Subject: Life-size android presenter for trade stands

Hello,

We hire out presenters to exhibitors and want to add a life-size female android. She stands in one place, talks, looks at people and gestures. She needn't walk. We expect to order 30 a year.

She should look like a grown woman in white, blue and grey armour, with a lifelike face, neck and hands. She must seem to stand on her own feet, with no pole in sight. Halls forbid drilling the floor. Her base may be 650 mm across, leads apart, and she must pass upright through our van's 1.9 m door. Two people load her, so 65 kg is the limit.

Our show software has 36 motion channels, and we want them all used: trunk, head, arms, every finger, eyes, lids, jaw, brows and mouth. She should bow 10 degrees, turn her chest 20 degrees and her head 45 degrees each way, and bring a hanging arm level in front of her within two seconds. Each hand holds a prop of up to 0.2 kg. The voice must come from her body.

She works indoors at 10 to 35 °C, eight hours a day, with a three-minute routine every quarter of an hour. We can rope her off, but sooner or later someone will push her shoulder from the front. 80 N there mustn't tip her.

Our floor cabinet holds the computer, amplifier and stop relay. It gives 24 V at 720 W through a two-pole keyed M23 plug, and CAN, RS-485 and audio through a six-pole screened one. When the stop button cuts the power, nothing may drop.

The skin of her hands and face will wear. One technician should change either on the stand within half an hour.

We aim at a build cost of €30,000 each, without the cabinet.

Regards,
Exhibition Hire

## Design

## Standing free on two feet

The push sets the base. At shoulder height it gives 80 N × 1.408 m = 113 N m. The floor can't help, so weight must.

| Choice | Option | Result |
|---|---|---|
| Base | Aluminium disc, 650 × 12 mm | 41 kg in all; holds 121 N m, only 8% over |
| | **Steel disc, 580 × 12 mm** | 55 kg in all; holds 145 N m, 29% over |
| Support | One leg carries, one is a dummy | Shoulder sways about 11 mm under the push |
| | **Both legs carry** | About half that |
| Finger motors | In the forearm | Ten cord strands must cross the moving wrist |
| | **In the palm** | Cords stay on one side of the wrist |
| Armour | Moulded | A tool for nearly every shell, for 30 sets a year |
| | **Printed** | No tools; more sanding |

The disc weighs π/4 × 0.58² × 0.012 × 7,850 = 25 kg. The figure is estimated at 30 kg. Twelve rubber pads sit near the rim, so she would tip about a line 269 mm from the centre: 540 N × 0.269 m = 145 N m. The waist stands 35 mm ahead of the centre, which helps against a push from the front.

Each leg is a bent 32 × 3 mm steel tube, welded to a sole plate and a hip flange. An 8 mm steel bridge joins the hips. The weakest section is the 13 mm cable hole above the heel. If one leg took the whole push there, 80 N × 1.27 m on 1.15 cm³ would give 88 MPa, against 235 MPa yield.

A round dowel and a diamond pin, 44 mm apart, place each sole. Two round pins would need their spacing to match exactly. Four M8 screws from below take the load.

## Thirty-six channels

Trunk and neck take 5 axes, the arms 12, the digits 10 and the face 9. The torques below use estimated masses: 12 kg above the waist joint, 1.7 kg for an upper arm, 0.8 kg for a forearm with its hand, and 2 kg for the head.

| Axis | Worst case | Needs, N m | Drive gives continuously, N m |
|---|---|---|---|
| Waist pitch | Push from the front, leaning 5° back with both arms 20° behind her: 80 × 0.213 + 12 × 9.81 × 0.2 × sin 5° + 2 × 5.3 × sin 25° | 24 | 30 |
| Waist yaw | Push on one shoulder: 80 × 0.138 | 11 | 30 |
| Shoulder pitch, roll | Level arm and prop: 9.81 × (0.8 × 0.40 + 1.7 × 0.07 + 0.2 × 0.53) | 5.3 | 8 |
| Upper-arm twist, elbow | Level forearm: 9.81 × (0.8 × 0.16 + 0.2 × 0.29) | 1.8 | 5 |
| Forearm twist | Wrist bent 35°: 9.81 × 0.55 × 0.06 × sin 35° | 0.2 | 1.5 |
| Wrist | Hand and prop: 9.81 × 0.55 × 0.06 | 0.3 | 1 |
| Neck nod | Head 35° from plumb: 2 × 9.81 × 0.1 × sin 35° | 1.1 | 2.5 |

Skin stretch comes on top at wrist and neck, and has to be measured.

Cost decides the grade of drive. Only the four shoulder axes and the two waist axes get strain-wave gears and spring brakes. Elbows and upper-arm twists need far less, so they get metal gears, and their windings are shorted when power goes.

**Waist.** A 50 mm bore crossed roller bearing carries the upper body. Three pins take torque from the yaw drive and can slide 1 mm, so stacking errors load neither bearing. The pitch drive sits in a fork, with a 6804 ball bearing opposite.

**Shoulder.** Each drive's own crossed roller output carries the arm. With the arm level in front, the yoke's 4 mm leaf is twisted: 3 × 5,300 / (34 × 4²) = 29 MPa. Swung out level to the side from there, the arm bends it: 6 × (5,300 + 2.7 × 9.81 × 30) / (34 × 4²) = 67 MPa, small against about 500 MPa yield for 7075-T6. The blue shoulder cap hangs on a free hinge. The rising arm lifts it, and a spring returns it, so it needs no channel.

**Neck.** Two servos push rods on either side of a gimbal. Together they nod the head, and against each other they tilt it. A hollow drive above turns it.

## Fingers inside a glove

Five 12 mm gear motors lie side by side in each palm. Each turns a brass spool, and one looped cord opens and closes the knuckle. A crossed steel link bends the middle joint with it, which saves ten more motors.

The hand board limits each motor to half its stall torque: 0.28 N m / 2.65 mm = 106 N, and the loop's spring adds 11 N, so the closing strand carries 117 N. The knots are expected to hold 175 N. Two ball bearings take the spool's side load, so the gearbox carries torque alone. The nearer one sees about (117 + 11) × 4.95 / 7.5 = 84 N against a static rating of 90 N, which is a thin margin, to be proved in an endurance test.

## A face that moves and comes off

The skins are very soft silicone, Shore 00-30, so small servos can stretch them. Links drive eyes and lids, and a stronger servo sits on the jaw's axis. Four cords draw sliders 7 mm along slots in the skull to move brows and mouth corners. At 0.1 N m on a 16 mm pulley, each pulls about 12 N before friction. A strip of skin 30 mm wide and 2.4 mm thick asks 6.5 N at double length.

The face is held by headed studs that button into skull, jaw and sliders. The glove is one piece from cuff to fingertips, rolled on and held by its own stretch. Neither is glued.

## Making thirty a year

| Pieces | Material | Process and what it asks |
|---|---|---|
| Disc, soles, flanges, bridge | S235 steel | Laser-cut flat plate, holes finished in jigs |
| Leg tubes | S235 steel | Mandrel-bent at 64 mm radius, then welded |
| Spine plates, deck | 6061-T6 | Laser-cut; the spine plates' edges are tapped |
| Waist housing, hubs, turntable | 6061-T6 | Turned; the waist housing's bearing seat and pilot share one chucking |
| Cheeks, shoulder brackets | 6061-T6 | Milled |
| Yokes, arm and forearm brackets, elbow forks | 7075-T6 | Milled from solid |
| Trunnion; spools | C45 steel; brass | Turned |
| Armour shells, palms, bones, skull | PA12 | Powder-printed; 2.5 mm armour walls, 3 mm on the legs |
| Small trim, eyes, lids | Resin | Printed |
| Face, neck, gloves | Silicone | Cast round a core |

Most trim plates have pegs that locate them while the glue cures. Drives, bearings, carbon arm tubes, wig and fasteners are bought.

## Leads that follow the joints

Power climbs inside the right leg and data inside the left, so no cable shows on the legs above the ankles. The trunk loom passes the yaw drive's 18 mm bore with its plugs on. Each arm loom hangs in a loop inside the back shell and pays out through a polished ring as the arm rises. The loop has about 325 mm free, and the raised arm takes about 310 mm. The head's lead rolls round its yaw drive.

With every drive at its rating, the current is estimated at 27 A of the 30 A available. Fuses split the supply by limb.

## Assembly and service

1. Pin and bolt the welded legs to the disc, and dress them.
2. Build the waist on the bench and set it on the hips.
3. Press the trunnion into its bearing while an anvil backs the inner ring. Then add fork, pitch drive, left spine plate, belly armour, boards and deck.
4. Fit the neck, then the arms from the shoulder outward.
5. Pull on the neck skin before the head goes on, then build the face.
6. Close the chest round the loom rings.

For service, the wig peels off its tape, two screws free the back of the head to give access to the studs, and the face unbuttons. A glove rolls off.

## Check against the brief

| Target | Verdict |
|---|---|
| Base 650 mm; door 1.9 m | Met: 580 mm; 1,712 mm with wig and pads |
| 65 kg | Met by estimate: 55 kg; to be weighed |
| 36 channels | Met: 36 driven axes; finger travel inside the gloves to be tested |
| Bow 10°, chest 20°, head 45° | Met in joint travel: 15°, 25°, 50°; the head's turn against the neck skin, and the bow and chest turn against the waist cover, to be tested |
| Arm level in 2 s | 90° at 60°/s is 1.5 s plus ramps; to be timed |
| 0.2 kg prop | Met for arm torque; grip to be tested |
| Voice from her body | Met: loudspeaker in the chest; loudness in a hall to be tested |
| 80 N push | Met by calculation: 113 against 145 N m |
| Feet, no pole, no drilling | Met: the leg tubes inside the armour carry her, and the disc on its pads rests loose on the floor |
| Cabinet, 24 V, 720 W | Both M23 plugs fitted; 27 A by estimate with every drive at its rating, but waist and arm peaks alone add up to 2 × (7.8 + 5.8 + 5) = 37 A, so the drivers' limits or the show's ramps must hold them down; peaks in a fast gesture to be tested |
| Nothing drops at a stop | Waist and shoulders are braked; forearms and head sink slowly, and the buyer has yet to say whether that will do or their drives need brakes too; this and the unpowered grip on a prop to be tested |
| Eight-hour duty, 10 to 35 °C | To be tested, above all skins, cords and heat |
| Glove or face in half an hour | To be timed |
| €30,000 | Not costed, so the parts list must be priced before release; printed armour, mixed drive grades and shared left and right pieces serve it |

There are four weak spots, and I accept only the last. The open waist can pinch fingers, and whoever gets past the required rope to push her can reach it, so before release a soft cover must close the gap between ribs and belly armour to fingers. This need is missed: the model still lacks the cover. Its cloth, cut and fastening have to be worked out, because at the end of the joints' travel a bow lifts the ribs' rear edge about 20 mm and lowers the front one about 24 mm, and a turn carries the flanks about 46 mm. Its drag on the waist drives has to be tested, and so does the voice, which leaves through that gap. Gloves are moulded in a resting pose, and the left one's curled fingers wrinkle when they open; that stays open until they are moulded straighter or the buyer agrees to the creases. The arm loom has only about 15 mm to spare, by estimate, so its longest path over the arm's whole travel must be worked out and the loop lengthened if it falls short. Changing the neck skin means taking the head off.

design.py (build123d, millimetres) builds the pieces and their assembly, and ends with product, the parts list, where each made piece names the folder of its shop programs. Its other words: bodies: what moves as one, the first standing still; joins: how the copies of a body hold; joints: a tree, each at 0 in the pose drawn; stops: copies that meet at the end of a range; loops: pins that close a linkage; couples: gears, screws, belts and cables; followers: pushed along until they touch; springs: their two ends; cables: drawn only; order: each copy with the way it comes from, and how far; show: about six seconds of the product at work; slings: cloth or cord fast to two bodies; bends: pressed aside as the other moves; yearly: how many are made in a year; spec: the ratings, loads, sizes and flows of such a product; drives: what moves each axis; tools: tool points with their payload. Part 1 of 6:

FILE: design.py
"""Life-size female exhibition android on a steel disc: fixed legs, 36 driven axes, printed armour and silicone skin."""

import math
from bisect import bisect
from collections import namedtuple
from contextlib import contextmanager
from functools import cache, wraps
from itertools import accumulate

from build123d import *


LEFT, RIGHT = 1, -1  # the robot's own sides; it faces -y, so its left is +x
SIDES = {LEFT: "left", RIGHT: "right"}
X, Y, Z = Vector(1, 0, 0), Vector(0, 1, 0), Vector(0, 0, 1)
CUT, KEEP = Mode.SUBTRACT, Mode.INTERSECT
WALL = 2.5  # armour shells
SEAM = 0.5  # between shells
BOND = 0.1  # glue line
SEAT = 0.2  # play of a pin that is bonded into a print
KEY_PLAY = 0.05  # of a hub on its shaft or horn
LEAD_IN = 0.4  # chamfer at the mouth of a seat
PLAY = 0.25  # running room of printed pieces
RUN = 0.03  # of a pin in a reamed eye
FAR = 300  # reach of a cut that goes right through
DOME = "dome"
FRONT, FLANK, BACK = 0, 90, 180  # bearings round a limb, from its front toward +x

# Metric threads: pitch, clearance hole, socket head's diameter
THREADS = {1.6: (0.35, 1.8, 3), 2: (0.4, 2.4, 3.8), 2.5: (0.45, 2.9, 4.5), 3: (0.5, 3.4, 5.5), 4: (0.7, 4.5, 7), 5: (0.8, 5.5, 8.5), 6: (1, 6.6, 10), 8: (1.25, 9, 13), 16: (1.5, 17.5, 24)}
GLAND_M = 16  # a fine thread
SUNK_HEAD = 2.24  # ISO 10642 head over thread


# ---------------------------------------------------------------- Sculpted bodies

def sin(degrees):
    return math.sin(math.radians(degrees))


def cos(degrees):
    return math.cos(math.radians(degrees))


def toward(bearing):
    return Vector(sin(bearing), -cos(bearing), 0)


class Form:
    """A smooth body along z through rows (z, x0, x1, y0, y1, n front, n back); n is 2 for an ellipse, 3 for a full section.
    swells (x, z, half width, half height, rise, and DOME for a round one) push the front forward, on both sides of x = 0.
    bends (z, angle, length) turn what lies below z about y, eased over that length."""

    def __init__(self, rows, swells=(), step=18, around=24, crowd=0, ripple=None, bends=()):
        self.rows = [(*r, 2.2, 2.2) if len(r) == 5 else (*r, r[5])[:7] for r in rows]
        self.swells, self.ripple, self.bends = swells, ripple, bends
        self.bearings = [a - crowd * sin(a) for a in (360 * k / around - 180 for k in range(around))]
        gaps = [math.hypot(b[0] - a[0], max(abs(v - u) for u, v in zip(a[1:5], b[1:5]))) for a, b in zip(self.rows, self.rows[1:])]
        rates = [[(v - u) / h for u, v in zip(a, b)] for a, b, h in zip(self.rows, self.rows[1:], gaps)]
        self.slopes = [rates[0], *([2 * p * q / (p + q) if p * q > 0 else 0 for p, q in zip(a, b)] for a, b in zip(rates, rates[1:])), rates[-1]]
        self.runs = [0, *accumulate(gaps)]
        count = max(round(self.runs[-1] / step) | 1, 9)  # an even number of sections, ten at least, gives a cubic loft
        self.stations = [self.runs[-1] * k / count for k in range(count + 1)]

    @cache
    def row(self, run):
        k = min(max(bisect(self.runs, run) - 1, 0), len(self.rows) - 2)
        h = self.runs[k + 1] - self.runs[k]
        t = (run - self.runs[k]) / h
        return [(1 + 2 * t) * (1 - t) ** 2 * a + t * (1 - t) ** 2 * h * p + t * t * (3 - 2 * t) * b + t * t * (t - 1) * h * q
                for a, b, p, q in zip(self.rows[k], self.rows[k + 1], self.slopes[k], self.slopes[k + 1])]

    @cache
    def point(self, bearing, run):
        z, x0, x1, y0, y1, front, back = self.row(run)
        s, c = sin(bearing), cos(bearing)
        n = front if c > 0 else back
        k = (abs(s) ** n + abs(c) ** n) ** (-1 / n) * (self.ripple(bearing) if self.ripple else 1)
        x, y = (x0 + x1) / 2 + (x1 - x0) / 2 * s * k, (y0 + y1) / 2 - (y1 - y0) / 2 * c * k
        facing = min(max(c, 0) * 3, 1)
        for sx, sz, wide, high, rise, *full in self.swells:
            spans = [((x - u) / wide) ** 2 + ((z - sz) / high) ** 2 for u in {sx, -sx}]
            y -= rise * facing ** 2 * (3 - 2 * facing) * sum(math.exp(-0.5 * q - 0.5 * q ** 3 if full else -q) for q in spans)
        level = z
        for pivot, angle, length in self.bends:
            t = min(max(0.5 + (pivot - level) / length, 0), 1)
            turn = angle * t * t * (3 - 2 * t)
            x, z = x * cos(turn) + (z - pivot) * sin(turn), pivot + (z - pivot) * cos(turn) - x * sin(turn)
        return Vector(x, y, z)

    @cache
    def normal(self, bearing, run):
        return (self.point(bearing + 2, run) - self.point(bearing - 2, run)).cross(self.point(bearing, run + 2) - self.point(bearing, run - 2)).normalized()

    def run_at(self, z):
        low, high = 0, self.runs[-1]
        for _ in range(20):
            low, high = ((low + high) / 2, high) if self.row((low + high) / 2)[0] < z else (low, (low + high) / 2)
        return low

    def spot(self, bearing, z, lift=0):
        """The plane that touches the surface there: x runs round the body, y upward, z outward."""
        run = self.run_at(z)
        out = self.normal(bearing, run)
        return Plane(self.point(bearing, run) + out * lift, x_dir=Z.cross(out), z_dir=out)

    def seen(self, bearing, across, z, lift=0):
        """The same plane, at the point (across, z) of the view from that bearing."""
        run, low, high = self.run_at(z), bearing - 85, bearing + 85
        for _ in range(16):
            middle = (low + high) / 2
            low, high = (middle, high) if self.point(middle, run).dot(Z.cross(toward(bearing))) < across else (low, middle)
        return self.spot(low, z, lift)

    @cache
    def section(self, run, lift, flat=False, sector=()):
        points = [self.point(a, run) + self.normal(a, run) * lift if lift else self.point(a, run) for a in self.bearings]
        if flat or run in (0, self.stations[-1]):
            tilt = sum(angle for pivot, angle, length in self.bends) if run == 0 else 0
            up = Vector(sin(tilt), 0, cos(tilt))
            level = sum(p.dot(up) for p in points) / len(points)
            points = [p + up * (level - p.dot(up)) for p in points]
        points = [points[k] for k in sector] or points
        return Wire([Edge.make_spline(points, periodic=not sector, parameters=list(sector or range(len(points) + 1)))])

    def beside(self, shape):
        """An even number of stations, ten at least, that span a shape's height with two to spare at each end; of a short form, all."""
        box = shape.bounding_box(optimal=False)
        low, high = (bisect(self.stations, self.run_at(z)) for z in (box.min.Z, box.max.Z))
        low, high = max(low - 3, 0), min(high + 3, len(self.stations))
        count = max(high - low + (high - low) % 2, 10)
        return tuple(self.stations[max(min(low, len(self.stations) - count), 0):][:count])

    def sector(self, shape, spare=14):
        """The bearings, by number, that span a shape's width; none if it reaches all round."""
        box, runs, count = shape.bounding_box(optimal=False), self.beside(shape), len(self.bearings)
        near = [k for k, a in enumerate(self.bearings) for p in (self.point(a, run) for run in runs) if box.min.X - spare < p.X < box.max.X + spare and box.min.Y - spare < p.Y < box.max.Y + spare]
        if count // 2 not in near and 0 in near:
            near = sorted(k - count * (k > count // 2) for k in near)
        return range(near[0] - 2, near[-1] + 3) if near[-1] - min(near[0], 2) < count - 4 else ()

    @cache
    def solid(self, lift=0, stations=()):
        """The body, or its length over some stations, grown by lift."""
        runs = stations or self.stations
        return Solid.make_loft([self.section(run, lift, run in (runs[0], runs[-1])) for run in runs])

    @cache
    def wall(self, inner, outer, stations=(), sector=()):
        """The open-ended layer between two distances from the surface, or a patch of it."""
        skins = [Shell.make_loft([self.section(run, lift, False, sector) for run in stations or self.stations]).face() for lift in (inner, outer)]
        rims = [skin.edges() if sector else skin.edges().filter_by(lambda e: e.is_closed).sort_by(Axis.Z) for skin in skins]
        return closed([*skins, *(Face.make_surface_from_curves(a, b) for a, b in zip(*rims))])


def closed(faces):
    """The solid that these faces enclose."""
    body = Solid(Shell(faces))
    return body.fix() if body.volume > 0 else Solid(body.wrapped.Reversed()).fix()


def hollowed(outside, inside):
    """The skin between two bodies that each end in a level face at the top."""
    (*outer, mouth), (*inner, throat) = (sorted(body.faces(), key=lambda f: min(v.Z for v in f.vertices())) for body in (outside, inside))
    return closed([*outer, *inner, Face.make_surface_from_curves(mouth.edge(), throat.edge())])


def both(half):
    """An outline from its half at +x."""
    return [*half, *((-x, z) for x, z in reversed(half) if x)]


def prism(outline, bearing=FRONT, start=0, corner=0, reach=FAR):
    """An outline (across, z) as seen from that bearing, drawn out from start toward the viewer."""
    out = toward(bearing)
    plane = Plane(out * start, x_dir=Z.cross(out), z_dir=out)
    rim = Wire.make_polygon([plane.from_local_coords(p) for p in outline])
    face = Face(rim)
    return Solid.extrude(face.fillet_2d(corner, face.vertices()) if corner else face, out * (reach - start))


def profile(outline, corner=0):
    """An outline (y, z), right through along x."""
    return prism(outline, FLANK, -FAR, corner)


def plate(form, cutter, thick=2, seat=BOND):
    """A piece of armour that lies on a form."""
    return layer(form, seat, seat + thick, cutter)


def layer(form, inner, outer, cutter):
    """The part of a cutter that lies between two distances from a form's surface."""
    return form.wall(inner, outer, form.beside(cutter), form.sector(cutter)) & cutter


def within(form, lift, cutter):
    """The part of a cutter that lies inside a form grown by lift."""
    return form.solid(lift, form.beside(cutter)) & cutter


# ---------------------------------------------------------------- Features

Bore = namedtuple("Bore", "kind size at way depth")


def holes(kind, size, spots, way, depth):
    """kind: plain or reamed (size is the diameter); clear, sunk, tapped or blind (size is the thread). They start at spots."""
    return [Bore(kind, size, Vector(at), way, depth) for at in spots]


def ring(diameter, count, centre=(0, 0, 0), axis=Z, start=0):
    """Evenly spaced spots on a bolt circle."""
    first = Y if axis == X else X
    return [Vector(centre) + (first * cos(a) + axis.cross(first) * sin(a)) * diameter / 2 for a in (start + 360 * k / count for k in range(count))]


def along(at, way):
    """The place whose z points that way."""
    across = Y if abs(way.X) > 0.9 else X
    return Plane(Vector(at), x_dir=across - way * across.dot(way), z_dir=way).location


def turned(outline):
    """A solid of revolution about z from (radius, z) corners."""
    return Solid.revolve(Face(Wire.make_polygon([(r, 0, z) for r, z in outline])), 360, Axis.Z)


def drill(bores):
    tools = []
    for kind, size, at, way, depth in bores:
        r = THREADS[size][1] / 2 if kind in ("clear", "sunk") else size / 2
        outline = [(0, 0), (r, 0), (r, depth), (0, depth)]
        if kind == "sunk":
            head = SUNK_HEAD * size / 2
            outline[1:2] = [(head, 0), (r, head - r)]
        if kind == "reamed" and size >= 6:
            outline[1:2] = [(r + LEAD_IN, 0), (r, LEAD_IN)]
        if kind == "blind":
            core, floor = (size - THREADS[size][0]) / 2, depth + 3 * THREADS[size][0]
            outline[3:] = [(core, depth), (core, floor), (0, floor + 0.6 * core)]
        tools.append(turned(outline).moved(along(at, way)))
    add(tools, mode=CUT)


def post(diameter, start, end):
    start, end = Vector(start), Vector(end)
    return Solid.make_cylinder(diameter / 2, (end - start).length, Plane(start, z_dir=end - start))


def brick(x0, x1, y0, y1, z0, z1):
    return Solid.make_box(abs(x1 - x0), abs(y1 - y0), abs(z1 - z0), Plane((min(x0, x1), min(y0, y1), min(z0, z1))))


def ball(radius, at=(0, 0, 0)):
    return Solid.make_sphere(radius, Plane(Vector(at), z_dir=X))


def rod(diameter, start, end, mode=Mode.ADD):
    add(post(diameter, start, end), mode=mode)


def block(x0, x1, y0, y1, z0, z1, mode=Mode.ADD):
    add(brick(x0, x1, y0, y1, z0, z1), mode=mode)


def link_outline(ends, plane=Plane.XY):
    """The taut outline round two circles (u, v, radius)."""
    (u0, v0, r0), (u1, v1, r1) = ends
    heading = math.degrees(math.atan2(v1 - v0, u1 - u0))
    spread = math.degrees(math.acos((r0 - r1) / math.hypot(u1 - u0, v1 - v0)))
    first = [plane.from_local_coords((u0 + r0 * cos(heading + a), v0 + r0 * sin(heading + a))) for a in (spread, 180, -spread)]
    last = [plane.from_local_coords((u1 + r1 * cos(heading + a), v1 + r1 * sin(heading + a))) for a in (-spread, 0, spread)]
    return Face(Wire([Edge.make_three_point_arc(*first), Edge.make_line(first[2], last[0]), Edge.make_three_point_arc(*last), Edge.make_line(last[2], first[0])]))


def arm_x(ends, x0, x1, mode=Mode.ADD):
    """A lever round two circles (y, z, radius), between two x."""
    extrude(link_outline(ends, Plane.YZ.offset(x0)), x1 - x0, dir=X, mode=mode)


def arm_z(ends, z0, z1, mode=Mode.ADD):
    """A lever round two circles (x, y, radius), between two z."""
    extrude(link_outline(ends, Plane.XY.offset(z0)), z1 - z0, dir=Z, mode=mode)


def spot(place, at=(0, 0, 0)):
    """A point of a frame, in the product."""
    return (place * Pos(Vector(at))).position


def heading(place, way):
    """A direction of a frame, in the product."""
    return spot(place, way) - place.position


PEG_D, PEG_LENGTH, PEG_PLAY = 2.5, 2.2, 0.4  # the pegs that locate a trim plate while its glue cures
SCORE_W, SCORE_DEPTH, RIVET_D = 0.9, 0.5, 2.5


class Pegs:
    """Where a plate is pegged to what lies under it: spots (across, z) in the view from the bearing that it goes on from."""

    def __init__(self, form, spots, bearing=FRONT, seat=BOND):
        self.way, self.roots = toward(bearing), [form.seen(bearing, *at, seat + 0.6).origin for at in spots]

    def add(self, length=PEG_LENGTH):
        add([post(PEG_D, at, at - self.way * (length + 0.6)) for at in self.roots])


def peg_seats(*plates):
    drill([b for pegs in plates for b in holes("plain", PEG_D + PEG_PLAY, [at + pegs.way for at in pegs.roots], -pegs.way, PEG_LENGTH + 5)])


def rivets(form, spots, bearing=FRONT, lift=0, diameter=RIVET_D, depth=1):
    """Sunk heads at (across, z) in the view from that bearing, in the face that lies at lift."""
    drill([b for p in spots for at in [form.seen(bearing, *p, lift + 1)] for b in holes("plain", diameter, [at.origin], -at.z_dir, depth + 1)])


def score(form, lines, bearing=FRONT, lift=0, width=SCORE_W, depth=SCORE_DEPTH):
    """Panel lines along corners (across, z) in the view from that bearing, in the face that lies at lift."""
    strips = []
    for line in lines:
        corners = [Vector(p) for p in line]
        normals = [Z.cross(b - a).normalized() for a, b in zip(corners, corners[1:])]
        mitres = [(a + b) * (width / 2 / (1 + a.dot(b))) for a, b in zip([normals[0], *normals], [*normals, normals[-1]])]
        rim = [p + m * way for way in (1, -1) for p, m in list(zip(corners, mitres))[::way]]
        strip = prism([(p.X, p.Y) for p in rim], bearing)
        strips.append(strip - form.solid(lift - depth, form.beside(strip)))
    add(strips, mode=CUT)


def paired(spots):
    """Spots at +x, and their twins at -x."""
    return [(side * x, z) for side in SIDES for x, z in spots]


# ---------------------------------------------------------------- Parts list and assembly record

WHITE, BLUE, GREY, COPPER = "#ecebe6 paint", "#262c86 paint", "#3b3c44 paint", "#9a6a4e paint"
BLACK, FLESH, NYLON, ALLOY = "#1d1e22 paint", "#e6b79e plastic", "#e9e4d8 plastic", "aluminium"
AL, HARD_AL, STEEL = "aluminium 6061-T6", "aluminium 7075-T6", "mild steel S235"
PIECES, MAKERS, PLACES, BODIES = {}, {}, {}, {"stand": []}
JOINS, JOINTS, DRIVES, LOOPS, COUPLES, FOLLOWERS, ORDER = [], [], [], [], [], [], [[]]
SLINGS, BENDS, SPRINGS, STOPS = [], [], [], []


def listed(names, entry):
    """Enters a piece in the parts list; names is one name, or {name: the argument that gives it}."""
    def enter(make):
        make = cache(make)
        for name, argument in ({names: None} if isinstance(names, str) else names).items():
            PIECES[name], MAKERS[name] = entry(name, argument), (make, argument)
        return make
    return enter


def made(names, material="PA12", finish=NYLON, **more):
    return listed(names, lambda name, _: {"folder": name.lower().replace(" ", "_").replace("-", "_"), "material": material, "finish": finish, **more})


def bought(names, what, **more):
    return listed(names, lambda name, _: {"bought": what, **more})


def handed(name, material="PA12", finish=NYLON, **more):
    """A piece that is drawn for the left side; its mirror image serves on the right."""
    def enter(make):
        @wraps(make)
        def either(side):
            return make() if side == LEFT else mirror(pair(LEFT), Plane.YZ)
        pair = made({f"{name} {word}": side for side, word in SIDES.items()}, material, finish, **more)(either)
        return pair
    return enter


def threads(bores):
    return [{"male": False, "d": b.size, "pitch": THREADS[b.size][0], "from": b.at, "to": b.at + b.way * b.depth} for b in bores]


@contextmanager
def aside(name, way, travel=0, **how):
    """What is put inside is built on the bench, and then goes in as one: from that way, by a list of moves, or as how says."""
    ORDER.append([])
    yield
    steps = ORDER.pop()
    ORDER[-1] += [{"group": name, "steps": steps}, {"put": ["@" + name], **({"from": way, "travel": travel} if travel else how or {"path": way})}]


class Site:
    """A body and its frame. Places, points and directions are given as for the left side."""

    def __init__(self, body, at=Location(), side=LEFT):
        self.body, self.at, self.side = body, at, side

    def flip(self, v):
        v = Vector(v)
        return Vector(self.side * v.X, v.Y, v.Z)

    def point(self, at=(0, 0, 0)):
        return spot(self.at, self.flip(at))

    def way(self, way):
        return heading(self.at, self.flip(way))

    def place(self, place):
        plane = Plane(place)
        return self.at * Plane(self.flip(plane.origin), x_dir=self.flip(plane.x_dir) * self.side, z_dir=self.flip(plane.z_dir)).location

    def moved(self, place, body=None):
        return Site(body or self.body, self.place(place), self.side)

    def on(self, other):
        """The same frame, on another site's body."""
        return Site(other.body, self.at, self.side)

    def copy(self, name, place=Location(), over=Location()):
        """over: the half turn that lets one piece serve on the right side too."""
        name = name if name in PIECES else f"{name} {SIDES[self.side]}"
        PLACES.setdefault(name, []).append(self.place(place) * (over if self.side == RIGHT else Location()))
        copy = f"{name}-{len(PLACES[name])}"
        BODIES.setdefault(self.body, []).append(copy)
        return copy

    def step(self, copies, way, travel=40, **how):
        """way: where they come from, or a list of moves from their place outward."""
        moves = {"path": [self.way(move) for move in way]} if isinstance(way, list) else {"from": self.way(Vector(way).normalized()), "travel": travel} if way else {}
        ORDER[-1].append({"put": copies, **moves, **how})

    def put(self, name, way, travel=40, place=Location(), over=Location(), **joins):
        copy = self.copy(name, place, over)
        self.step([copy], way, travel)
        JOINS.extend([copy, other, how] for how, others in joins.items() for other in ([others] if isinstance(others, str) else others))
        return copy

    def screws(self, standard, bores):
        """One screw in each hole, its head where the hole starts. Machine screws go in with medium thread lock."""
        kind, size = standard.split()
        name = f"{SCREW_KINDS[kind]} {size}"
        PIECES[name], MAKERS[name] = {"bought": standard}, (make_screw, standard)
        self.step([self.copy(name, along(b.at, -b.way)) for b in bores], -bores[0].way, float(size.split("x")[1]) + 2)

    def hinge(self, name, body, at, axis, angle=0, limits=None, **more):
        """The site of the body that turns here; angle is where it stands, and limits count from the same zero."""
        JOINTS.append({"name": name, "type": "hinge", "on": self.body, "moves": body, "at": self.point(at), "axis": self.way(axis) * self.side, **more})
        if limits:
            JOINTS[-1]["range"] = [limits[0] - angle, limits[1] - angle]
        return self.moved(Pos(Vector(at)) * Location((0, 0, 0), axis, angle), body)

    def via(self, at, way):
        """A point that a cable passes, and its heading there."""
        return [self.body, self.point(at), self.way(Vector(way).normalized())]

    def motor(self, name, place, output, way, travel=60):
        """A bought drive: its case on this body, its output on the site given as (site, place)."""
        pair = [self.copy(name, place), output[0].copy(name + " output", output[1])]
        self.step(pair, way, travel)
        return pair


def pin_loop(site, other, at, axis):
    LOOPS.append({"between": [site.body, other.body], "at": site.point(at), "axis": site.way(axis)})


def drive(joint, by, rated, peak, speed, **more):
    DRIVES.append({"joint": joint, "by": by, "rated": rated, "peak": peak, "speed": speed, **more})


# ---------------------------------------------------------------- Standard parts

SCREW_KINDS = {"ISO4762": "Cap screw", "ISO10642": "Sunk screw", "TAPPING": "Tapping screw"}
TAPPING = {2.2: (4.2, 1.8, 1.7), 2.9: (5.5, 2.4, 2.3), 3.5: (6.6, 2.9, 2.7)}  # head's diameter and height, pilot hole


@cache
def make_screw(standard):
    kind, size = standard.split()
    d, length = map(float, size.lstrip("M").split("x"))
    r = d / 2
    if kind == "ISO10642":
        head, top = [(r, r - SUNK_HEAD * r), (SUNK_HEAD * r, 0)], 0
    else:
        across, top = TAPPING[d][:2] if kind == "TAPPING" else (THREADS[d][2], d)
        edge = top * (0.4 if kind == "TAPPING" else 0.1)
        head = [(r, 0), (across / 2, 0), (across / 2, top - edge), (across / 2 - edge, top)]
    tip = [(0.1 * d, -length), (r, 0.8 * d - length)] if kind == "TAPPING" else [(0.38 * d, -length), (r, 0.12 * d - length)]
    with BuildPart() as screw:
        add(turned([(0, -length), *tip, *head, (0, top)]))
        with BuildSketch(Plane.XY.offset(top)):
            RegularPolygon(0.36 * d, 6, major_radius=False)
        extrude(amount=-0.45 * d, mode=CUT)
    return screw.part


def tube_of(outside, bore, length, edge=0):
    with BuildPart() as tube:
        with BuildSketch():
            Circle(outside / 2)
            Circle(bore / 2, mode=CUT)
        extrude(amount=length)
        if edge:
            chamfer(tube.edges().filter_by(GeomType.CIRCLE), edge)
    return tube.part


DOWELS = {"Sole dowel": (6, 16), "Gimbal pin": (4, 22), "Gimbal stub": (4, 12), "Cap pin": (3, 36), "Eye axle": (3, 35), "Eye pin": (2, 16),
          "Yoke dowel": (3, 10), "Tube pin": (4, 35), "Tube key": (2, 8), "Link pin": (2, 5), "Drive pin": (6, 30), "Cord guide": (2.5, 16), "Thumb guide": (2.5, 12)}


@listed({name: name for name in DOWELS}, lambda name, _: {"bought": "ISO2338 %gx%g" % DOWELS[name]})
def make_dowel(name):
    d, length = DOWELS[name]
    with BuildPart() as pin:
        rod(d, (0, 0, 0), (0, 0, length))
        chamfer(pin.edges().filter_by(GeomType.CIRCLE), d / 10)
    return pin.part


# Bearings: catalogue name, bore, outside, width, grams
BEARINGS = {"Waist bearing": ("crossed roller bearing RB5013, 50 x 80 x 13, sealed", 50, 80, 13, 270), "Trunnion bearing": ("BEARING 6804", 20, 32, 7, 0),
            "Wrist bearing": ("BEARING 683", 3, 7, 3, 0), "Spool bearing": ("ball bearing MR85ZZ, 5 x 8 x 2.5", 5, 8, 2.5, 0.35)}


def bearing_entry(name, which):
    what, grams = BEARINGS[which[0]][0], BEARINGS[which[0]][4]
    return {"bought": what, **({"material": "steel", "finish": "steel", "grams": grams * (0.4 if which[1] == "inner" else 0.6)} if grams else {})}


@listed({f"{name} {part}": (name, part) for name in BEARINGS for part in ("inner", "outer")}, bearing_entry)
def make_bearing_ring(which):
    bore, outside, width = BEARINGS[which[0]][1:4]
    split, edge = bore + 0.32 * (outside - bore), 0.25 if width >= 3 else 0.15
    return tube_of(split, bore, width, edge) if which[1] == "inner" else tube_of(outside, split + 0.1, width, edge)


def fit_bearing(name, outer, inner, way, seat, how="press"):
    """outer and inner: (site, place) of each ring."""
    rings = [outer[0].copy(name + " outer", outer[1]), inner[0].copy(name + " inner", inner[1])]
    outer[0].step(rings, way, 20)
    JOINS.append([rings[0], seat, how])
    return rings[1]


SPACER = 5  # under the boards


@bought("Board spacer", "nylon spacer 6 x 3.2 x 5", material="PA6", finish=NYLON)
def make_board_spacer():
    return tube_of(6, 3.2, SPACER)


# Split rubber bushes where cables pass through metal, or are gripped in a sleeve: hole, bore, length
BUSHES = {"Ankle bush": (13, 10, 14), "Plate bush": (12, 8, 6), "Loom bush": (9, 6, 8)}


@listed({name: name for name in BUSHES}, lambda name, _: {"bought": "split rubber cable bush %g x %g x %g" % BUSHES[name], "material": "rubber", "finish": "black rubber"})
def make_bush(name):
    hole, bore, length = BUSHES[name]
    r = hole / 2
    with BuildPart() as bush:
        add(turned([(bore / 2, -length), (r - 0.3, -length), (r + 0.1, 0.6 - length), (r + 0.1, 0), (r + 1, 0), (r + 1, 1.5), (bore / 2, 1.5)]))
    return bush.part



# Round actuators: the mounting face is z = 0, the case lies below it, the output flange above.
Actuator = namedtuple("Actuator", "d length collar boss rise bore spigot case_m case_pcd case_n out_m out_pcd out_n rear_pcd")
LARGE = Actuator(76, 55, 50, 46, 10, 18, 21, 4, 62, 6, 5, 34, 6, 62)  # its bore passes an XT60 plug, 16.7 across the corners
MEDIUM = Actuator(52, 46, 30, 28, 5, 6, 9, 3, 40, 6, 4, 20, 4, 40)
SMALL = Actuator(40, 36, 32, 30, 4, 6, 9, 3, 0, 0, 3, 22, 4, 30)
FIT, GRIP = 0.04, 0.01  # a pilot's clearance, and a bearing's interference on its journal (k5) and in its seat (M6)
INDEX_D, INDEX_H = 3, 2  # the pin on an output flange that marks the encoder's zero
SOCKET_Z, REAR_SOCKET = -18, 11.5  # keyed sockets in a case's side: below its face, and ahead of its rear
ACTUATORS = {
    "Waist actuator": (LARGE, "hollow-shaft servo actuator 24 V 80 W, 18 mm bore, 100:1 strain wave, spring brake, absolute encoder, CAN", 900),
    "Shoulder actuator": (MEDIUM, "hollow-shaft servo actuator 24 V 50 W, size 11 strain wave 100:1 (8 N m mean, 11 N m peak), crossed roller output, spring brake, two encoders, CAN", 380),
    "Arm actuator": (MEDIUM, "hollow-shaft servo actuator 24 V 25 W, 200:1 metal gears, thin-section bearings, 12-bit encoder, windings shorted when off, CAN", 260),
    "Twist actuator": (SMALL, "hollow-shaft servo actuator 24 V 10 W, coreless, 250:1, ball bearing pair, magnetic encoder, CAN", 110),
}


def case_holes(size, kind, at, way, depth, start=0):
    return holes(kind, size.case_m, ring(size.case_pcd, size.case_n, at, Vector(*map(abs, way)), start), way, depth)


def output_holes(size, kind, at, way, depth):
    return holes(kind, size.out_m, ring(size.out_pcd, size.out_n, at, Vector(*map(abs, way)), 45 if size.out_n == 4 else 0), way, depth)


def rear_holes(size, kind, at, way, depth):
    return holes(kind, size.case_m, ring(size.rear_pcd, 4, at, Vector(*map(abs, way)), 45), way, depth)


def case_threads(size):
    return case_holes(size, "tapped", (0, 0, 0), -Z, 9) + rear_holes(size, "tapped", (0, 0, -size.length), Z, 8)


def index_spot(size, at, side):
    return Vector(at) + side * (size.out_pcd + 1) / 2


def index_hole(size, at, way, depth, side=Y):
    """The hole that takes an output flange's pin, on that side of its axis."""
    return holes("plain", INDEX_D, [index_spot(size, at, side)], way, depth)


def output_threads(size):
    return output_holes(size, "tapped", (0, 0, size.rise), -Z, 10)


@listed({name: name for name in ACTUATORS}, lambda name, _: {"bought": ACTUATORS[name][1], "finish": "#33343a paint", "grams": round(0.85 * ACTUATORS[name][2]), "threads": threads(case_threads(ACTUATORS[name][0]))})
def make_actuator_case(name):
    size = ACTUATORS[name][0]
    r, back, bore, collar = size.d / 2, -size.length, size.bore / 2, (size.collar - FIT) / 2
    with BuildPart() as case:
        add(turned([(bore, back + 1), (bore + 4, back + 1), (bore + 5, back), (r - 1.5, back), (r, back + 1.5), (r, back + 7), (r - 0.6, back + 7.5), (r, back + 8), (r, -0.5), (r - 0.5, 0),
                    (collar, 0), (collar, 2 - LEAD_IN), (collar - LEAD_IN, 2), (size.boss / 2 + 0.05, 2), (size.boss / 2 + 0.05, -8), (bore, -8)]))
        drill(case_threads(size))
        drill(holes("plain", 4, ring(size.d - 10, 4, (0, 0, back)), Z, 1))  # cover screws
        for side in SIDES:  # sockets for supply and bus, in and out
            block(side * (r - 4), side * r, -4.5, 4.5, SOCKET_Z - 3.2, SOCKET_Z + 3.2, CUT)
            block(-4.5, 4.5, side * (r - 4), side * r, back + REAR_SOCKET - 3.2, back + REAR_SOCKET + 3.2, CUT)
        if size == LARGE:
            block(11, 17, -4.5, 4.5, back, back + 5, CUT)
    return case.part


@listed({name + " output": name for name in ACTUATORS}, lambda _, name: {"bought": ACTUATORS[name][1], "finish": "steel", "grams": round(0.15 * ACTUATORS[name][2]), "threads": threads(output_threads(ACTUATORS[name][0]))})
def make_actuator_output(name):
    size = ACTUATORS[name][0]
    spigot, top = (size.spigot - FIT) / 2, size.rise
    with BuildPart() as flange:
        add(turned([(size.bore / 2, -7.95), (size.boss / 2, -7.95), (size.boss / 2, top), (spigot, top), (spigot, top + 1.6), (spigot - 0.4, top + 2), (size.bore / 2, top + 2)]))
        drill(output_threads(size))
        pin = (INDEX_D - FIT) / 2
        add(turned([(0, 0), (pin, 0), (pin, INDEX_H - LEAD_IN), (pin - LEAD_IN, INDEX_H), (0, INDEX_H)]).moved(Pos(index_spot(size, (0, 0, top), Y))))
    return flange.part


def pilot(size, at, way, depth):
    """The bore that takes an output flange's spigot."""
    return holes("reamed", size.spigot, [at], way, depth)


# ---------------------------------------------------------------- Boards

# The hand board's sockets, across and along it from its middle
HAND_PLUGS = {"supply": (6, 8), "wrist": (3, -39.5), **{k: (4.9 * (-1) ** (k + 1), 21 + 6 * (k // 2)) for k in range(5)}}
BOARD_T, POWER_INLET_X, CHEST_BOARD_RISE, CHEST_BOARD_EAR = 1.6, -33, 18, (19, 36)
# Length, width, mounting holes and their size
BOARDS = {"Power board": (84, 60, [(x, y) for x in (-37, 37) for y in (-25, 25)], 3.2), "Chest board": (80, 96, [(x, y - CHEST_BOARD_RISE) for x, y in paired([(25, -17), (25, 17), CHEST_BOARD_EAR])], 3.2),
          "Head board": (60, 44, [(x, y) for x in (-25, 25) for y in (-17, 17)], 3.2), "Hand board": (22, 88, [(-7.5, -40), (7.5, 40)], 2.2)}


@made({name: name for name in BOARDS}, "FR4", "green plastic")
def make_board(name):
    length, width, spots, hole = BOARDS[name]
    with BuildPart() as board:
        with BuildSketch():
            Rectangle(length, width)
            with Locations(*spots):
                Circle(hole / 2, mode=CUT)
        extrude(amount=BOARD_T)
    return board.part


def board_spots(name, place, lift=0):
    return [spot(place, (x, y, lift)) for x, y in BOARDS[name][2]]


def fit_board(site, name, place, screw):
    """A board on spacers; place lies on the face that carries them."""
    up = heading(place, Z)
    site.step([site.copy("Board spacer", along(at, up)) for at in board_spots(name, place)], up, 10)
    site.put(name, up, 20, place * Pos(Z=SPACER))
    site.screws(screw, holes("clear", 3, board_spots(name, place, SPACER + BOARD_T), -up, 0))


# ---------------------------------------------------------------- Stance and outer forms

PAD, BASE_D, BASE_T = 2, 580, 12
FLOOR = PAD + BASE_T  # top of the disc
# Corners of each leg tube: ankle, knee, hip
LEG_LINE = {LEFT: ((178, 110, 160), (97, 72, 557), (41, 1, 935)), RIGHT: ((-204, -46, 160), (-185, -18, 570), (-160, -35, 960))}
FOOT_YAW, SHIN_YAW, THIGH_YAW = {LEFT: 27, RIGHT: 20}, 12, 10


def limb_frame(origin, low, high, yaw):
    up, across = (Vector(high) - Vector(low)).normalized(), Vector(cos(yaw), sin(yaw), 0)
    return Plane(origin, x_dir=across - up * across.dot(up), z_dir=up).location


FOOT_AT = {s: Pos(*ankle[:2], FLOOR) * Rot(Z=FOOT_YAW[s]) for s, (ankle, knee, hip) in LEG_LINE.items()}
SHIN_AT = {s: limb_frame(knee, ankle, knee, SHIN_YAW) for s, (ankle, knee, hip) in LEG_LINE.items()}
THIGH_AT = {s: limb_frame(knee, knee, hip, THIGH_YAW) for s, (ankle, knee, hip) in LEG_LINE.items()}
WAIST_XY, WAIST_PITCH_Z = (-32, -35), 1195
CHEST_AT = Pos(*WAIST_XY, WAIST_PITCH_Z)
PELVIS_ROLL = 10  # the right hip is high
PELVIS_AT = Pos(-52, -32, 1000) * Rot(Y=PELVIS_ROLL)

SHOE = Form([(4, -36, 36, -117, 25, 1.45, 2.8), (14, -36, 36, -116, 26, 1.45, 2.8), (26, -36, 36, -100, 27, 1.6, 2.6), (45, -35, 35, -73, 30, 2, 2.4), (70, -33, 33, -57, 41, 2.1, 2.2),
             (95, -32, 32, -48, 55, 2.1, 2.1), (120, -32, 32, -40, 57, 2.2, 2.1), (150, -32, 32, -33, 47, 2.2, 2.1), (175, -33, 33, -33, 42, 2.2, 2.1)], step=10, around=32)
SHIN = Form([(-425, -24, 24, -24, 24), (-380, -22, 27, -22, 28), (-330, -21, 32, -22, 35), (-280, -22, 39, -23, 46), (-230, -25, 48, -26, 57), (-180, -31, 55, -31, 67), (-127, -37, 57, -37, 65),
             (-75, -44, 52, -45, 55), (-25, -50, 41, -57, 38), (25, -57, 36, -67, 28), (60, -62, 39, -73, 31)], step=20)
THIGH = Form([(0, -54, 37, -64, 31), (30, -60, 37, -69, 31), (80, -66, 43, -80, 37), (130, -69, 52, -87, 43), (182, -72, 59, -91, 49), (232, -74, 66, -95, 57), (283, -77, 72, -96, 64),
              (333, -77, 74, -96, 68), (390, -78, 67, -94, 70), (440, -80, 54, -86, 64), (490, -80, 34, -72, 52)], step=22)
PELVIS = Form([(-112, -22, 22, -38, 42), (-90, -48, 48, -60, 70), (-55, -92, 92, -76, 90), (-20, -126, 126, -85, 100, 2.2, 2.8), (15, -137, 137, -90, 99, 2.2, 3), (42, -130, 130, -92, 90, 2.2, 2.6), (60, -118, 118, -90, 81), (80, -104, 104, -86, 72)], step=14, around=32)
CHEST = Form([(-12, -108, 108, -92, 80, 2.5), (15, -105, 105, -90, 78, 2.5), (45, -106, 106, -86, 80, 2.6), (90, -114, 114, -84, 86, 2.7), (130, -113, 113, -76, 92, 2.7), (170, -108, 108, -57, 94, 2.8),
              (205, -104, 104, -36, 90, 3), (232, -100, 100, -17, 80, 3), (250, -94, 94, 0, 66, 3), (258, -86, 86, 12, 52, 3)],
             swells=[(62, 84, 45, 44, 33, DOME), (84, 78, 24, 30, 8)], step=8.7, around=56, crowd=18)


# ---------------------------------------------------------------- Base and leg frames

TUBE_D, TUBE_WALL, TUBE_BEND = 32, 3, 64
SOLE_T, FLANGE_T, FLANGE_D, BRIDGE_Z, BRIDGE_T = 8, 8, 64, 1010, 8
BRIDGE_TOP = BRIDGE_Z + BRIDGE_T
LEAD_D, LEAD_PORT, LEAD_WAY = 10, Vector(0, 9, 122), Vector(0, -cos(25), sin(25))  # where the floor lead enters the tube, in the foot's frame
SOLE_BOLTS, SOLE_DOWEL_AT, DIAMOND_AT = [(-18, -30), (18, -30), (-12, -66), (12, -66)], (0, -48), (0, -92)
# A round dowel locates each sole and a diamond pin (DIN 6321 form C) clocks it; the pin's lands lie across the line between the two
DIAMOND_D, DIAMOND_H, DIAMOND_LAND, DIAMOND_STRAIGHT, DIAMOND_SHANK_D, DIAMOND_SHANK = 8, 10, 1.6, 6, 6, 9
DIAMOND_TAPER, DIAMOND_FLANK = 15, 30  # degrees
HIP_BOLTS = [(p.X, p.Y) for p in ring(51, 4, start=45)]
PADS = ring(BASE_D - 22, 12, (0, 0, PAD))
HIP_AT = {s: Pos(*LEG_LINE[s][2][:2], BRIDGE_Z) for s in SIDES}

BASE_BOLTS = {s: holes("sunk", 8, [spot(FOOT_AT[s], (*p, -BASE_T)) for p in SOLE_BOLTS], Z, BASE_T) for s in SIDES}
BASE_HOLES = BASE_BOLTS[LEFT] + BASE_BOLTS[RIGHT] + holes("reamed", 6, [spot(FOOT_AT[s], (*p, 0)) for s in SIDES for p in (SOLE_DOWEL_AT, DIAMOND_AT)], -Z, BASE_T)


@made("Base disc", STEEL, "#23262b paint")
def make_base_disc():
    with BuildPart() as disc:
        with BuildSketch(Plane.XY.offset(PAD)):
            Circle(BASE_D / 2)
        extrude(amount=BASE_T)
        drill(BASE_HOLES)
    return disc.part


@bought("Base pad", "FOOT 20x2")
def make_base_pad():
    with BuildPart() as pad:
        add(turned([(0, 0), (10, 0), (8.4, -PAD), (0, -PAD)]))
    return pad.part


@bought("Diamond pin", f"diamond locating pin DIN 6321 C {DIAMOND_D} x {DIAMOND_H}, hardened, head g6, shank {DIAMOND_SHANK_D} n6", material="steel", finish="steel")
def make_diamond_pin():
    r, land, shank = DIAMOND_D / 2, DIAMOND_LAND / 2, (DIAMOND_SHANK_D + GRIP) / 2  # n6
    nose = r - (DIAMOND_H - DIAMOND_STRAIGHT) * sin(DIAMOND_TAPER) / cos(DIAMOND_TAPER)
    flat = land * cos(DIAMOND_FLANK) + math.sqrt(r ** 2 - land ** 2) * sin(DIAMOND_FLANK)
    with BuildPart() as pin:
        add(turned([(0, 0), (r, 0), (r, DIAMOND_STRAIGHT), (nose, DIAMOND_H), (0, DIAMOND_H)]))
        with BuildSketch():
            Polygon(*both([(0, -flat / cos(DIAMOND_FLANK)), (flat / sin(DIAMOND_FLANK), 0), (0, flat / cos(DIAMOND_FLANK))]), align=None)
        extrude(amount=DIAMOND_H, mode=KEEP)
        add(turned([(0, -DIAMOND_SHANK), (shank - LEAD_IN, -DIAMOND_SHANK), (shank, LEAD_IN - DIAMOND_SHANK), (shank, 0), (0, 0)]))
    return pin.part


SOLE_HOLES = (holes("tapped", 8, SOLE_BOLTS, Z, SOLE_T) + holes("reamed", DOWELS["Sole dowel"][0] + FIT, [SOLE_DOWEL_AT], Z, SOLE_T)
              + holes("reamed", DIAMOND_D + FIT, [DIAMOND_AT], Z, SOLE_T))


@made("Sole plate", STEEL, "#1c1e3c paint")
def make_sole_plate():
    with BuildPart() as sole:
        with BuildSketch():
            with BuildLine():
                for side in SIDES:
                    ThreePointArc((side * 8, -113), (side * 29, -77), (side * 36.5, -36))
                    ThreePointArc((side * 36.5, -36), (side * 34.5, -10), (side * 28, 12))
                ThreePointArc((-8, -113), (0, -118), (8, -113))
                ThreePointArc((-28, 12), (0, 27), (28, 12))
            make_face()
        extrude(amount=SOLE_T)
        drill(SOLE_HOLES)
    return sole.part


def lead_hole(place=Location(), reach=16):
    return holes("plain", BUSHES["Ankle bush"][0], [spot(place, LEAD_PORT - LEAD_WAY * reach)], heading(place, LEAD_WAY), reach + 6)


# One saddle of each pair of shells has a peg in the tube's back, which sets its height and bearing
SHIN_SADDLES, LOWER_SADDLES, UPPER_SADDLES, SADDLE_PEG = (-140, -60), (85, 165), (262, 312), 5


def saddle_holes(side):
    seats = ((SHIN_AT[side], SHIN_SADDLES), (THIGH_AT[side], LOWER_SADDLES), (THIGH_AT[side], UPPER_SADDLES))
    return [b for at, levels in seats for b in holes("plain", SADDLE_PEG, [spot(at, (0, TUBE_D / 2, levels[0]))], heading(at, -Y), TUBE_WALL + 1)]


def tube_line(side):
    ankle, knee, hip = LEG_LINE[side]
    return [Vector(*ankle[:2], FLOOR + SOLE_T), Vector(ankle), Vector(knee), Vector(hip), Vector(*hip[:2], BRIDGE_Z - FLANGE_T)]


@made({f"Leg tube {word}": side for side, word in SIDES.items()}, STEEL, BLACK)
def make_leg_tube(side):
    line = tube_line(side)
    with BuildPart() as tube:
        with BuildLine():
            FilletPolyline(*line, radius=TUBE_BEND)
        with BuildSketch(Plane(line[0])):
            Circle(TUBE_D / 2)
            Circle(TUBE_D / 2 - TUBE_WALL, mode=CUT)
        sweep()
        drill(lead_hole(FOOT_AT[side]) + saddle_holes(side))
    return tube.part


HIP_FLANGE_HOLES = holes("tapped", 5, [(*p, 0) for p in HIP_BOLTS], -Z, FLANGE_T)
HIP_PORT = TUBE_D - 2 * TUBE_WALL  # flush with the bore, so no edge meets the lead


@made("Hip flange", STEEL, BLACK)
def make_hip_flange():
    with BuildPart() as flange:
        with BuildSketch():
            Circle(FLANGE_D / 2)
            Circle(HIP_PORT / 2, mode=CUT)
        extrude(amount=-FLANGE_T)
        drill(HIP_FLANGE_HOLES)
    return flange.part


BRIDGE_FRONT, BRIDGE_BACK = -88, 33
HOUSING_D, HOUSING_PCD = 104, 92
BAND_POSTS = {side: Vector(WAIST_XY[0] + side * 74, WAIST_XY[1] - ahead, BRIDGE_TOP) for side, ahead in ((LEFT, 10), (RIGHT, 25))}  # the right one stands clear of the trunnion's way out
PELVIS_SCREW_X = (-78, -22)
GUARD_SPOTS = [Vector(-10, -32, BRIDGE_Z), Vector(-30, -12, BRIDGE_Z)]
POWER_BOARD_AT = Pos(-84, -33, BRIDGE_Z) * Rot(X=180)
POWER_INLET = spot(POWER_BOARD_AT, (POWER_INLET_X, 0, SPACER + BOARD_T))
BRIDGE_HIP_BOLTS = holes("clear", 5, [spot(HIP_AT[s], (*p, BRIDGE_T)) for s in SIDES for p in HIP_BOLTS], -Z, BRIDGE_T)
BRIDGE_WAIST_BOLTS = holes("sunk", 5, ring(HOUSING_PCD, 4, (*WAIST_XY, BRIDGE_Z), start=0), Z, BRIDGE_T)
BRIDGE_POST_BOLTS = holes("sunk", 6, [at - Z * BRIDGE_T for at in BAND_POSTS.values()], Z, BRIDGE_T)
GLAND_SPOTS = [spot(at, (0, 0, BRIDGE_T)) for at in HIP_AT.values()]
BRIDGE_HOLES = (BRIDGE_HIP_BOLTS + BRIDGE_WAIST_BOLTS + BRIDGE_POST_BOLTS + holes("tapped", GLAND_M, GLAND_SPOTS, -Z, BRIDGE_T)
                + holes("tapped", 3, board_spots("Power board", POWER_BOARD_AT), Z, BRIDGE_T) + holes("tapped", 4, GUARD_SPOTS, Z, BRIDGE_T)
                + holes("blind", 4, [(x, BRIDGE_BACK, BRIDGE_Z + BRIDGE_T / 2) for x in PELVIS_SCREW_X], -Y, 9))


@made("Pelvis bridge", STEEL, BLACK)
def make_pelvis_bridge():
    (lx, ly), (rx, ry), half = LEG_LINE[LEFT][2][:2], LEG_LINE[RIGHT][2][:2], FLANGE_D / 2
    with BuildPart() as bridge:
        with BuildSketch(Plane.XY.offset(BRIDGE_Z)):
            with BuildLine():
                front = Polyline((rx, ry - half), (-120, ry - half), (-95, BRIDGE_FRONT), (5, BRIDGE_FRONT), (52, -56), (lx + half * cos(20), ly - half * sin(20)))
                back = Polyline((lx, BRIDGE_BACK), (-95, BRIDGE_BACK), (-130, ry + half), (rx, ry + half))
                ThreePointArc(front @ 1, (lx + half, ly), back @ 0)
                ThreePointArc(back @ 1, (rx - half, ry), front @ 0)
            make_face()
            with Locations(WAIST_XY):
                Circle(18, mode=CUT)
        extrude(amount=BRIDGE_T)
        drill(BRIDGE_HOLES)
    return bridge.part


GLAND_H = 25

@bought("Cable gland", f"GLAND M{GLAND_M}")
def make_cable_gland():  # grips a floor lead where it leaves the leg
    r = GLAND_M / 2
    with BuildPart() as gland:
        add(turned([(0, -8), (r, -8), (r, 0), (7.6, 0), (7.6, 5.5), (10.6, 5.5), (10.6, 19), (10, 21), (7.6, GLAND_H), (0, GLAND_H)]))
        with BuildSketch():
            RegularPolygon(9.5, 6, major_radius=False)
        extrude(amount=3.5)
        rod(LEAD_D, (0, 0, -8), (0, 0, GLAND_H), CUT)
    return gland.part


# ---------------------------------------------------------------- Shoes

LEG_WALL, SHOE_TOP, HEEL_SEAM = 3, 150, 2
TOE_SEAM = [(-90, 62), (-14, 6)]  # side view of the joint between toe cap and instep
ANKLE_SLOT = both([(7, 112), (13, 150), (13, 190)])
HEEL = Form([(0, -6.5, 6.5, 46, 59, 2.6), (35, -7, 7, 45, 59, 2.6), (65, -10, 10, 38, 59, 2.6), (90, -18, 18, 30, 58, 2.4), (104, -18, 18, 30, 56, 2.2)], step=12, around=16)
ANKLE_DISCS = [SHOE.spot(bearing, 138, 3.4).location for bearing in (78, -78)]
PEG = 6
BUCKLE_PEGS = Pegs(SHOE, [(0, 55), (0, 66)])


def shoe_wall():
    return SHOE.wall(-LEG_WALL, 0) & brick(-FAR, FAR, -FAR, FAR, SOLE_T, SHOE_TOP)


def peg_holes(places):
    drill([b for at in places for b in holes("plain", PEG + 2 * BOND, [spot(at, (0, 0, 3))], heading(at, -Z), 10)])


@made("Toe cap", finish=WHITE)
def make_toe_cap():
    with BuildPart() as cap:
        add(shoe_wall())
        add(profile([*TOE_SEAM, (-14, 0), (-130, 0), (-130, 62)]), mode=KEEP)
    return cap.part


@made("Instep", finish=WHITE)
def make_instep():
    (y0, z0), (y1, z1) = TOE_SEAM
    with BuildPart() as instep:
        add(shoe_wall())
        add(profile([(y0, z0 + 2), (y1 + 2.5, z1), (y1 + 2.5, 0), (HEEL_SEAM, 0), (HEEL_SEAM + 8, 40), (HEEL_SEAM + 22, 95), (HEEL_SEAM + 14, 160), (y0, 160)]), mode=KEEP)
        add(prism(ANKLE_SLOT), mode=CUT)
        peg_holes(ANKLE_DISCS)
        peg_seats(BUCKLE_PEGS)
        for side in SIDES:
            rivets(SHOE, [(side * -4, 98), (side * -10, 70), (side * -14, 28)], side * FLANK)
    return instep.part


@made("Heel counter", finish=BLUE)
def make_heel_counter():
    seam = HEEL_SEAM + SEAM
    with BuildPart() as counter:
        add(shoe_wall())
        add(profile([(seam, 0), (80, 0), (80, 160), (seam + 14, 160), (seam + 22, 95), (seam + 8, 40)]), mode=KEEP)
        drill(lead_hole(reach=70))
    return counter.part


@made("Heel", finish=WHITE)
def make_heel():
    with BuildPart() as heel:
        add(HEEL.solid())
        add(SHOE.solid(BOND), mode=CUT)
        block(-FAR, FAR, -FAR, FAR, 91, FAR, CUT)
    return heel.part


@made("Ankle guard", finish=GREY)
def make_ankle_guard():
    with BuildPart() as guard:
        add(plate(SHOE, profile([(-70, 78), (-44, 84), (-20, 116), (4, 122), (4, 160), (-20, 164), (-34, 150), (-70, 150)]), 2.8))
        add(plate(SHOE, prism(both([(12, 104), (20, 149)]), corner=3), 3, 2))  # a lip round the slot
        add(prism(ANKLE_SLOT), mode=CUT)
        peg_holes(ANKLE_DISCS)
    return guard.part


@made("Shoe buckle", finish=COPPER)
def make_shoe_buckle():
    with BuildPart() as buckle:
        add(plate(SHOE, prism(both([(6.5, 35), (6.5, 70)]), corner=5), 4))
        add(plate(SHOE, prism(both([(2, 40), (2, 65)]), corner=1.5), 4, 2), mode=CUT)
        BUCKLE_PEGS.add()
    return buckle.part


@made({"Ankle disc": 36, "Knee knob": 30}, "resin", GREY)
def make_knob(diameter):
    r = diameter / 2
    with BuildPart() as knob:
        add(turned([(0, -6.5), (PEG / 2 - 0.5, -6.5), (PEG / 2, -6), (PEG / 2, 0), (r, 0), (r, 3.5), (r - 2, 5.5), (r - 4.5, 5.5), (r - 5, 7), (r - 7, 8), (0, 8.5)]))
        block(-1, 1, 7 - r, r - 7, 7, 9, CUT)
    return knob.part


# ---------------------------------------------------------------- Shin and thigh armour

SADDLE, SADDLE_SCREW = 12, 21  # height of a saddle, and its screws from the tube
SHIN_END = -398
KNEE_LINE = [(-FAR, 42), (-58, 42), (-42, 16), (FAR, 16)]  # side view of the shin's top
KNEE_KNOBS = [SHIN.spot(68, -2, 0.2).location, SHIN.spot(-76, -6, 0.2).location]
KNEE_GAP = 6
THIGH_SEAM = [(-FAR, 262), (-50, 262), (-22, 218), (36, 215), (56, 240), (FAR, 240)]  # front view
THIGH_TOP = [(FAR, 458), (24, 460), (-4, 442), (-24, 408), (-42, 368), (-52, 338), (-FAR, 322)]  # front view
THIGH_SPLIT = -14
HIP_DISC_AT, HIP_PANEL_T = THIGH.spot(70, 412, 0).location, 2.5
KNEE_GUARD_PEGS, SHIN_PLATE_PEGS = Pegs(SHIN, [(-14, 22), (-14, -42)]), Pegs(SHIN, [(4, -100), (4, -156)])
CALF_PEGS = {LEFT: Pegs(SHIN, [(-4, -40), (8, -200)], 75), RIGHT: Pegs(SHIN, [(14, -40), (-2, -200)], -75)}
KNEE_FLASH_PEGS, SIDE_PANEL_PEGS, STRIP_PEGS = Pegs(THIGH, [(-24, 56), (-31, 90)]), Pegs(THIGH, [(-18, 50), (4, 160)], 55), Pegs(THIGH, [(-1, 64), (5, 164)], FLANK)
INNER_PANEL_PEGS, HIP_PANEL_PEGS = Pegs(THIGH, [(26, 272), (26, 314)], -65), Pegs(THIGH, [(-10, 278), (-12, 345)], 55)
HIP_DISC_PEGS, CLIP_PEGS = Pegs(THIGH, [(-4, 378), (-4, 444)], 70, HIP_PANEL_T + 2 * BOND), Pegs(THIGH, [(-18, 287), (-18, 309)], 55, HIP_PANEL_T + 2 * BOND)


def saddle_screws(levels):
    return holes("plain", 3.2, [(x, 5, z) for z in levels for x in (-SADDLE_SCREW, SADDLE_SCREW)], -Y, 5)


def saddles(form, levels, front):
    """Webs from the wall to the tube; screws from behind draw the two halves together."""
    way, tube = -1 if front else 1, post(TUBE_D, (0, 0, levels[0] - SADDLE), (0, 0, levels[1] + SADDLE))
    add([within(form, -WALL / 2, brick(-SADDLE_SCREW - 6, SADDLE_SCREW + 6, way * SEAM, way * FAR, z - SADDLE / 2, z + SADDLE / 2) - tube) for z in levels])
    if not front:
        rod(SADDLE_PEG - PLAY, (0, TUBE_D / 2 - TUBE_WALL, levels[0]), (0, TUBE_D / 2 + 2, levels[0]))
    screws = saddle_screws(levels)
    spots = [b.at for b in screws]
    drill(holes("plain", TAPPING[2.9][2], spots, -Y, 16) if front else screws + holes("plain", 6.5, spots, Y, FAR))


def shin_wall():
    return SHIN.wall(-LEG_WALL, 0) & profile([(-FAR, SHIN_END), (FAR, SHIN_END), *reversed(KNEE_LINE)])


def behind(seam, shift=0):
    return profile([*((y + shift, z) for y, z in seam), (FAR, seam[-1][1]), (FAR, seam[0][1])])


SHIN_SEAM = [(14, -410), (20, -270), (6, -200), (0, -60), (-2, 70)]


SHIN_SLANT = Rot(X=37)  # both shells are drawn as they lie in the printer, corner to corner


def aslant(shell):
    with BuildPart() as laid:
        add(shell.moved(SHIN_SLANT))
    return laid.part


@handed("Shin shell", finish=WHITE)
def make_shin_shell():
    with BuildPart() as shell:
        add(shin_wall())
        add(behind(SHIN_SEAM), mode=CUT)
        saddles(SHIN, SHIN_SADDLES, True)
        add(prism(both([(11, -410), (9, -378)])), mode=CUT)
        score(SHIN, [[(-6, -321), (20, -321), (22, -326), (19, -366)], [(0, -212), (0, -256), (-8, -264), (-8, -312)]])
        score(SHIN, [[(6, z), (16, z - 4)] for z in (-218, -224, -230)], -55, width=2, depth=1.5)  # vents
        rivets(SHIN, [(25, -152), (30, -208), (-12, -160), (17, -388)])
        peg_holes(KNEE_KNOBS)
        peg_seats(KNEE_GUARD_PEGS, SHIN_PLATE_PEGS, *CALF_PEGS.values())
    return aslant(shell.part)


@handed("Calf shell", finish=GREY)
def make_calf_shell():
    with BuildPart() as shell:
        add(shin_wall())
        add(behind(SHIN_SEAM, SEAM), mode=KEEP)
        add(plate(SHIN, prism([(-20, -118), (4, -118), (8, -70), (-16, -70)], BACK, corner=3), 5, -1))
        saddles(SHIN, SHIN_SADDLES, False)
    return aslant(shell.part)


# Front views: the knee guard, the plate below it, and the edges of the two calf plates
KNEE_GUARD = [(-48, 8), (-46, 34), (-36, 41), (8, 41), (22, 24), (22, -16), (26, -26), (12, -62), (-14, -84), (-36, -62), (-43, -26)]
SHIN_PLATE = [(27, -26), (33, -48), (42, -78), (22, -104), (14, -166), (-8, -166), (-13, -114), (-32, -88), (-36.5, -63.5), (-14, -85), (13, -62.5)]
CALF_EDGES = {LEFT: [(23, 14), (23, -15), (28, -26), (34, -48), (43, -78), (23, -104), (20, -130), (42, -140), (43, -164), (22, -174), (21, -191), (42, -196), (43, -226), (FAR, -262)],
              RIGHT: [(-49, 8), (-44, -26), (-37.5, -63), (-33, -88), (-14, -114), (-12, -134), (-24, -148), (-22, -178), (-6, -186), (-5, -203), (-19, -209), (-18, -236), (-FAR, -262)]}
CALF_BACK = [(-FAR, -250), (8, -250), (24, -256), (38, -236), (42, -160), (32, -80), (12, -20), (8, 14), (-FAR, 14)]  # side view


def knob_room():
    drill([b for at in KNEE_KNOBS for b in holes("plain", 31, [spot(at, (0, 0, 10))], heading(at, -Z), 20)])


@handed("Knee guard", finish=GREY)
def make_knee_guard():
    with BuildPart() as guard:
        add(plate(SHIN, prism(KNEE_GUARD, corner=2)))
        add(plate(SHIN, prism([(-43, 2), (-36, 14), (6, 14), (15, 0), (8, -28), (-2, -50), (-26, -50), (-37, -28)], corner=2), 3.5, 1))
        add(plate(SHIN, prism([(-40, 30), (-34, 39), (7, 39), (13, 30)], corner=1.5), 3, 1))
        score(SHIN, [[(-38, -8), (-24, -22), (-4, -22), (10, -8)], [(-32, -32), (-22, -40), (-6, -40), (3, -32)]], lift=4.5, depth=1)
        knob_room()
        KNEE_GUARD_PEGS.add()
    return guard.part


@handed("Shin plate", finish=BLUE)
def make_shin_plate():
    with BuildPart() as shield:
        add(plate(SHIN, prism(SHIN_PLATE), 1.6))
        SHIN_PLATE_PEGS.add()
    return shield.part


def calf_plate(flank):
    edge = CALF_EDGES[flank]
    with BuildPart() as side:
        add(plate(SHIN, prism([*edge, (flank * FAR, edge[0][1])], start=-FAR), 2.2))
        add(profile(CALF_BACK), mode=KEEP)
        score(SHIN, [[(flank * y, z) for y, z in ((6, -46), (16, -84), (8, -100), (12, -128), (24, -142), (24, -226))]], flank * FLANK, 2.2 + BOND)
        knob_room()
        CALF_PEGS[flank].add()
    return side.part


@handed("Outer calf plate", finish=GREY)
def make_outer_calf_plate():
    return calf_plate(LEFT)


@handed("Inner calf plate", finish=GREY)
def make_inner_calf_plate():
    return calf_plate(RIGHT)


def thigh_wall(upper):
    if upper:
        return THIGH.wall(-LEG_WALL, 0) & prism([*((x, z + 1) for x, z in THIGH_SEAM), *THIGH_TOP], start=-FAR)
    return THIGH.wall(-LEG_WALL, 0) & profile([*((y + KNEE_GAP, z + KNEE_GAP) for y, z in KNEE_LINE), (FAR, FAR), (-FAR, FAR)]) & prism([(FAR, 0), *reversed(THIGH_SEAM), (-FAR, 0)], start=-FAR)


def thigh_half(upper, front, plates=()):
    with BuildPart() as shell:
        add(thigh_wall(upper))
        block(-FAR, FAR, THIGH_SPLIT + (0 if front else SEAM), -FAR if front else FAR, 0, 2 * FAR, KEEP)
        saddles(THIGH, UPPER_SADDLES if upper else LOWER_SADDLES, front)
        if plates:
            peg_seats(*plates)
        if upper and front:
            hip_window()
        if front:
            rivets(THIGH, [(-56, 272), (50, 250)] if upper else [(-56, 250), (52, 218), (-46, 58)])
        if front and not upper:
            score(THIGH, [[(7, 188), (4, 118), (-7, 96), (-7, 56)], [(70, 213), (8, 167)]], -65, width=1.2, depth=0.8)
            rivets(THIGH, [(13, 179), (0, 179)], -65)
        if upper:  # room for the bridge
            add(profile([(-2, 436), (FAR, 400), (FAR, 2 * FAR), (-34, 2 * FAR), (-34, 470)]), mode=CUT)
    return shell.part


def hip_window(diameter=40):
    rod(diameter, spot(HIP_DISC_AT, (0, 0, -15)), spot(HIP_DISC_AT, (0, 0, 15)), CUT)


@handed("Lower thigh front", finish=WHITE)
def make_lower_thigh_front():
    return thigh_half(upper=False, front=True, plates=(KNEE_FLASH_PEGS, SIDE_PANEL_PEGS))


@handed("Lower thigh back", finish=WHITE)
def make_lower_thigh_back():
    return thigh_half(upper=False, front=False, plates=(STRIP_PEGS,))
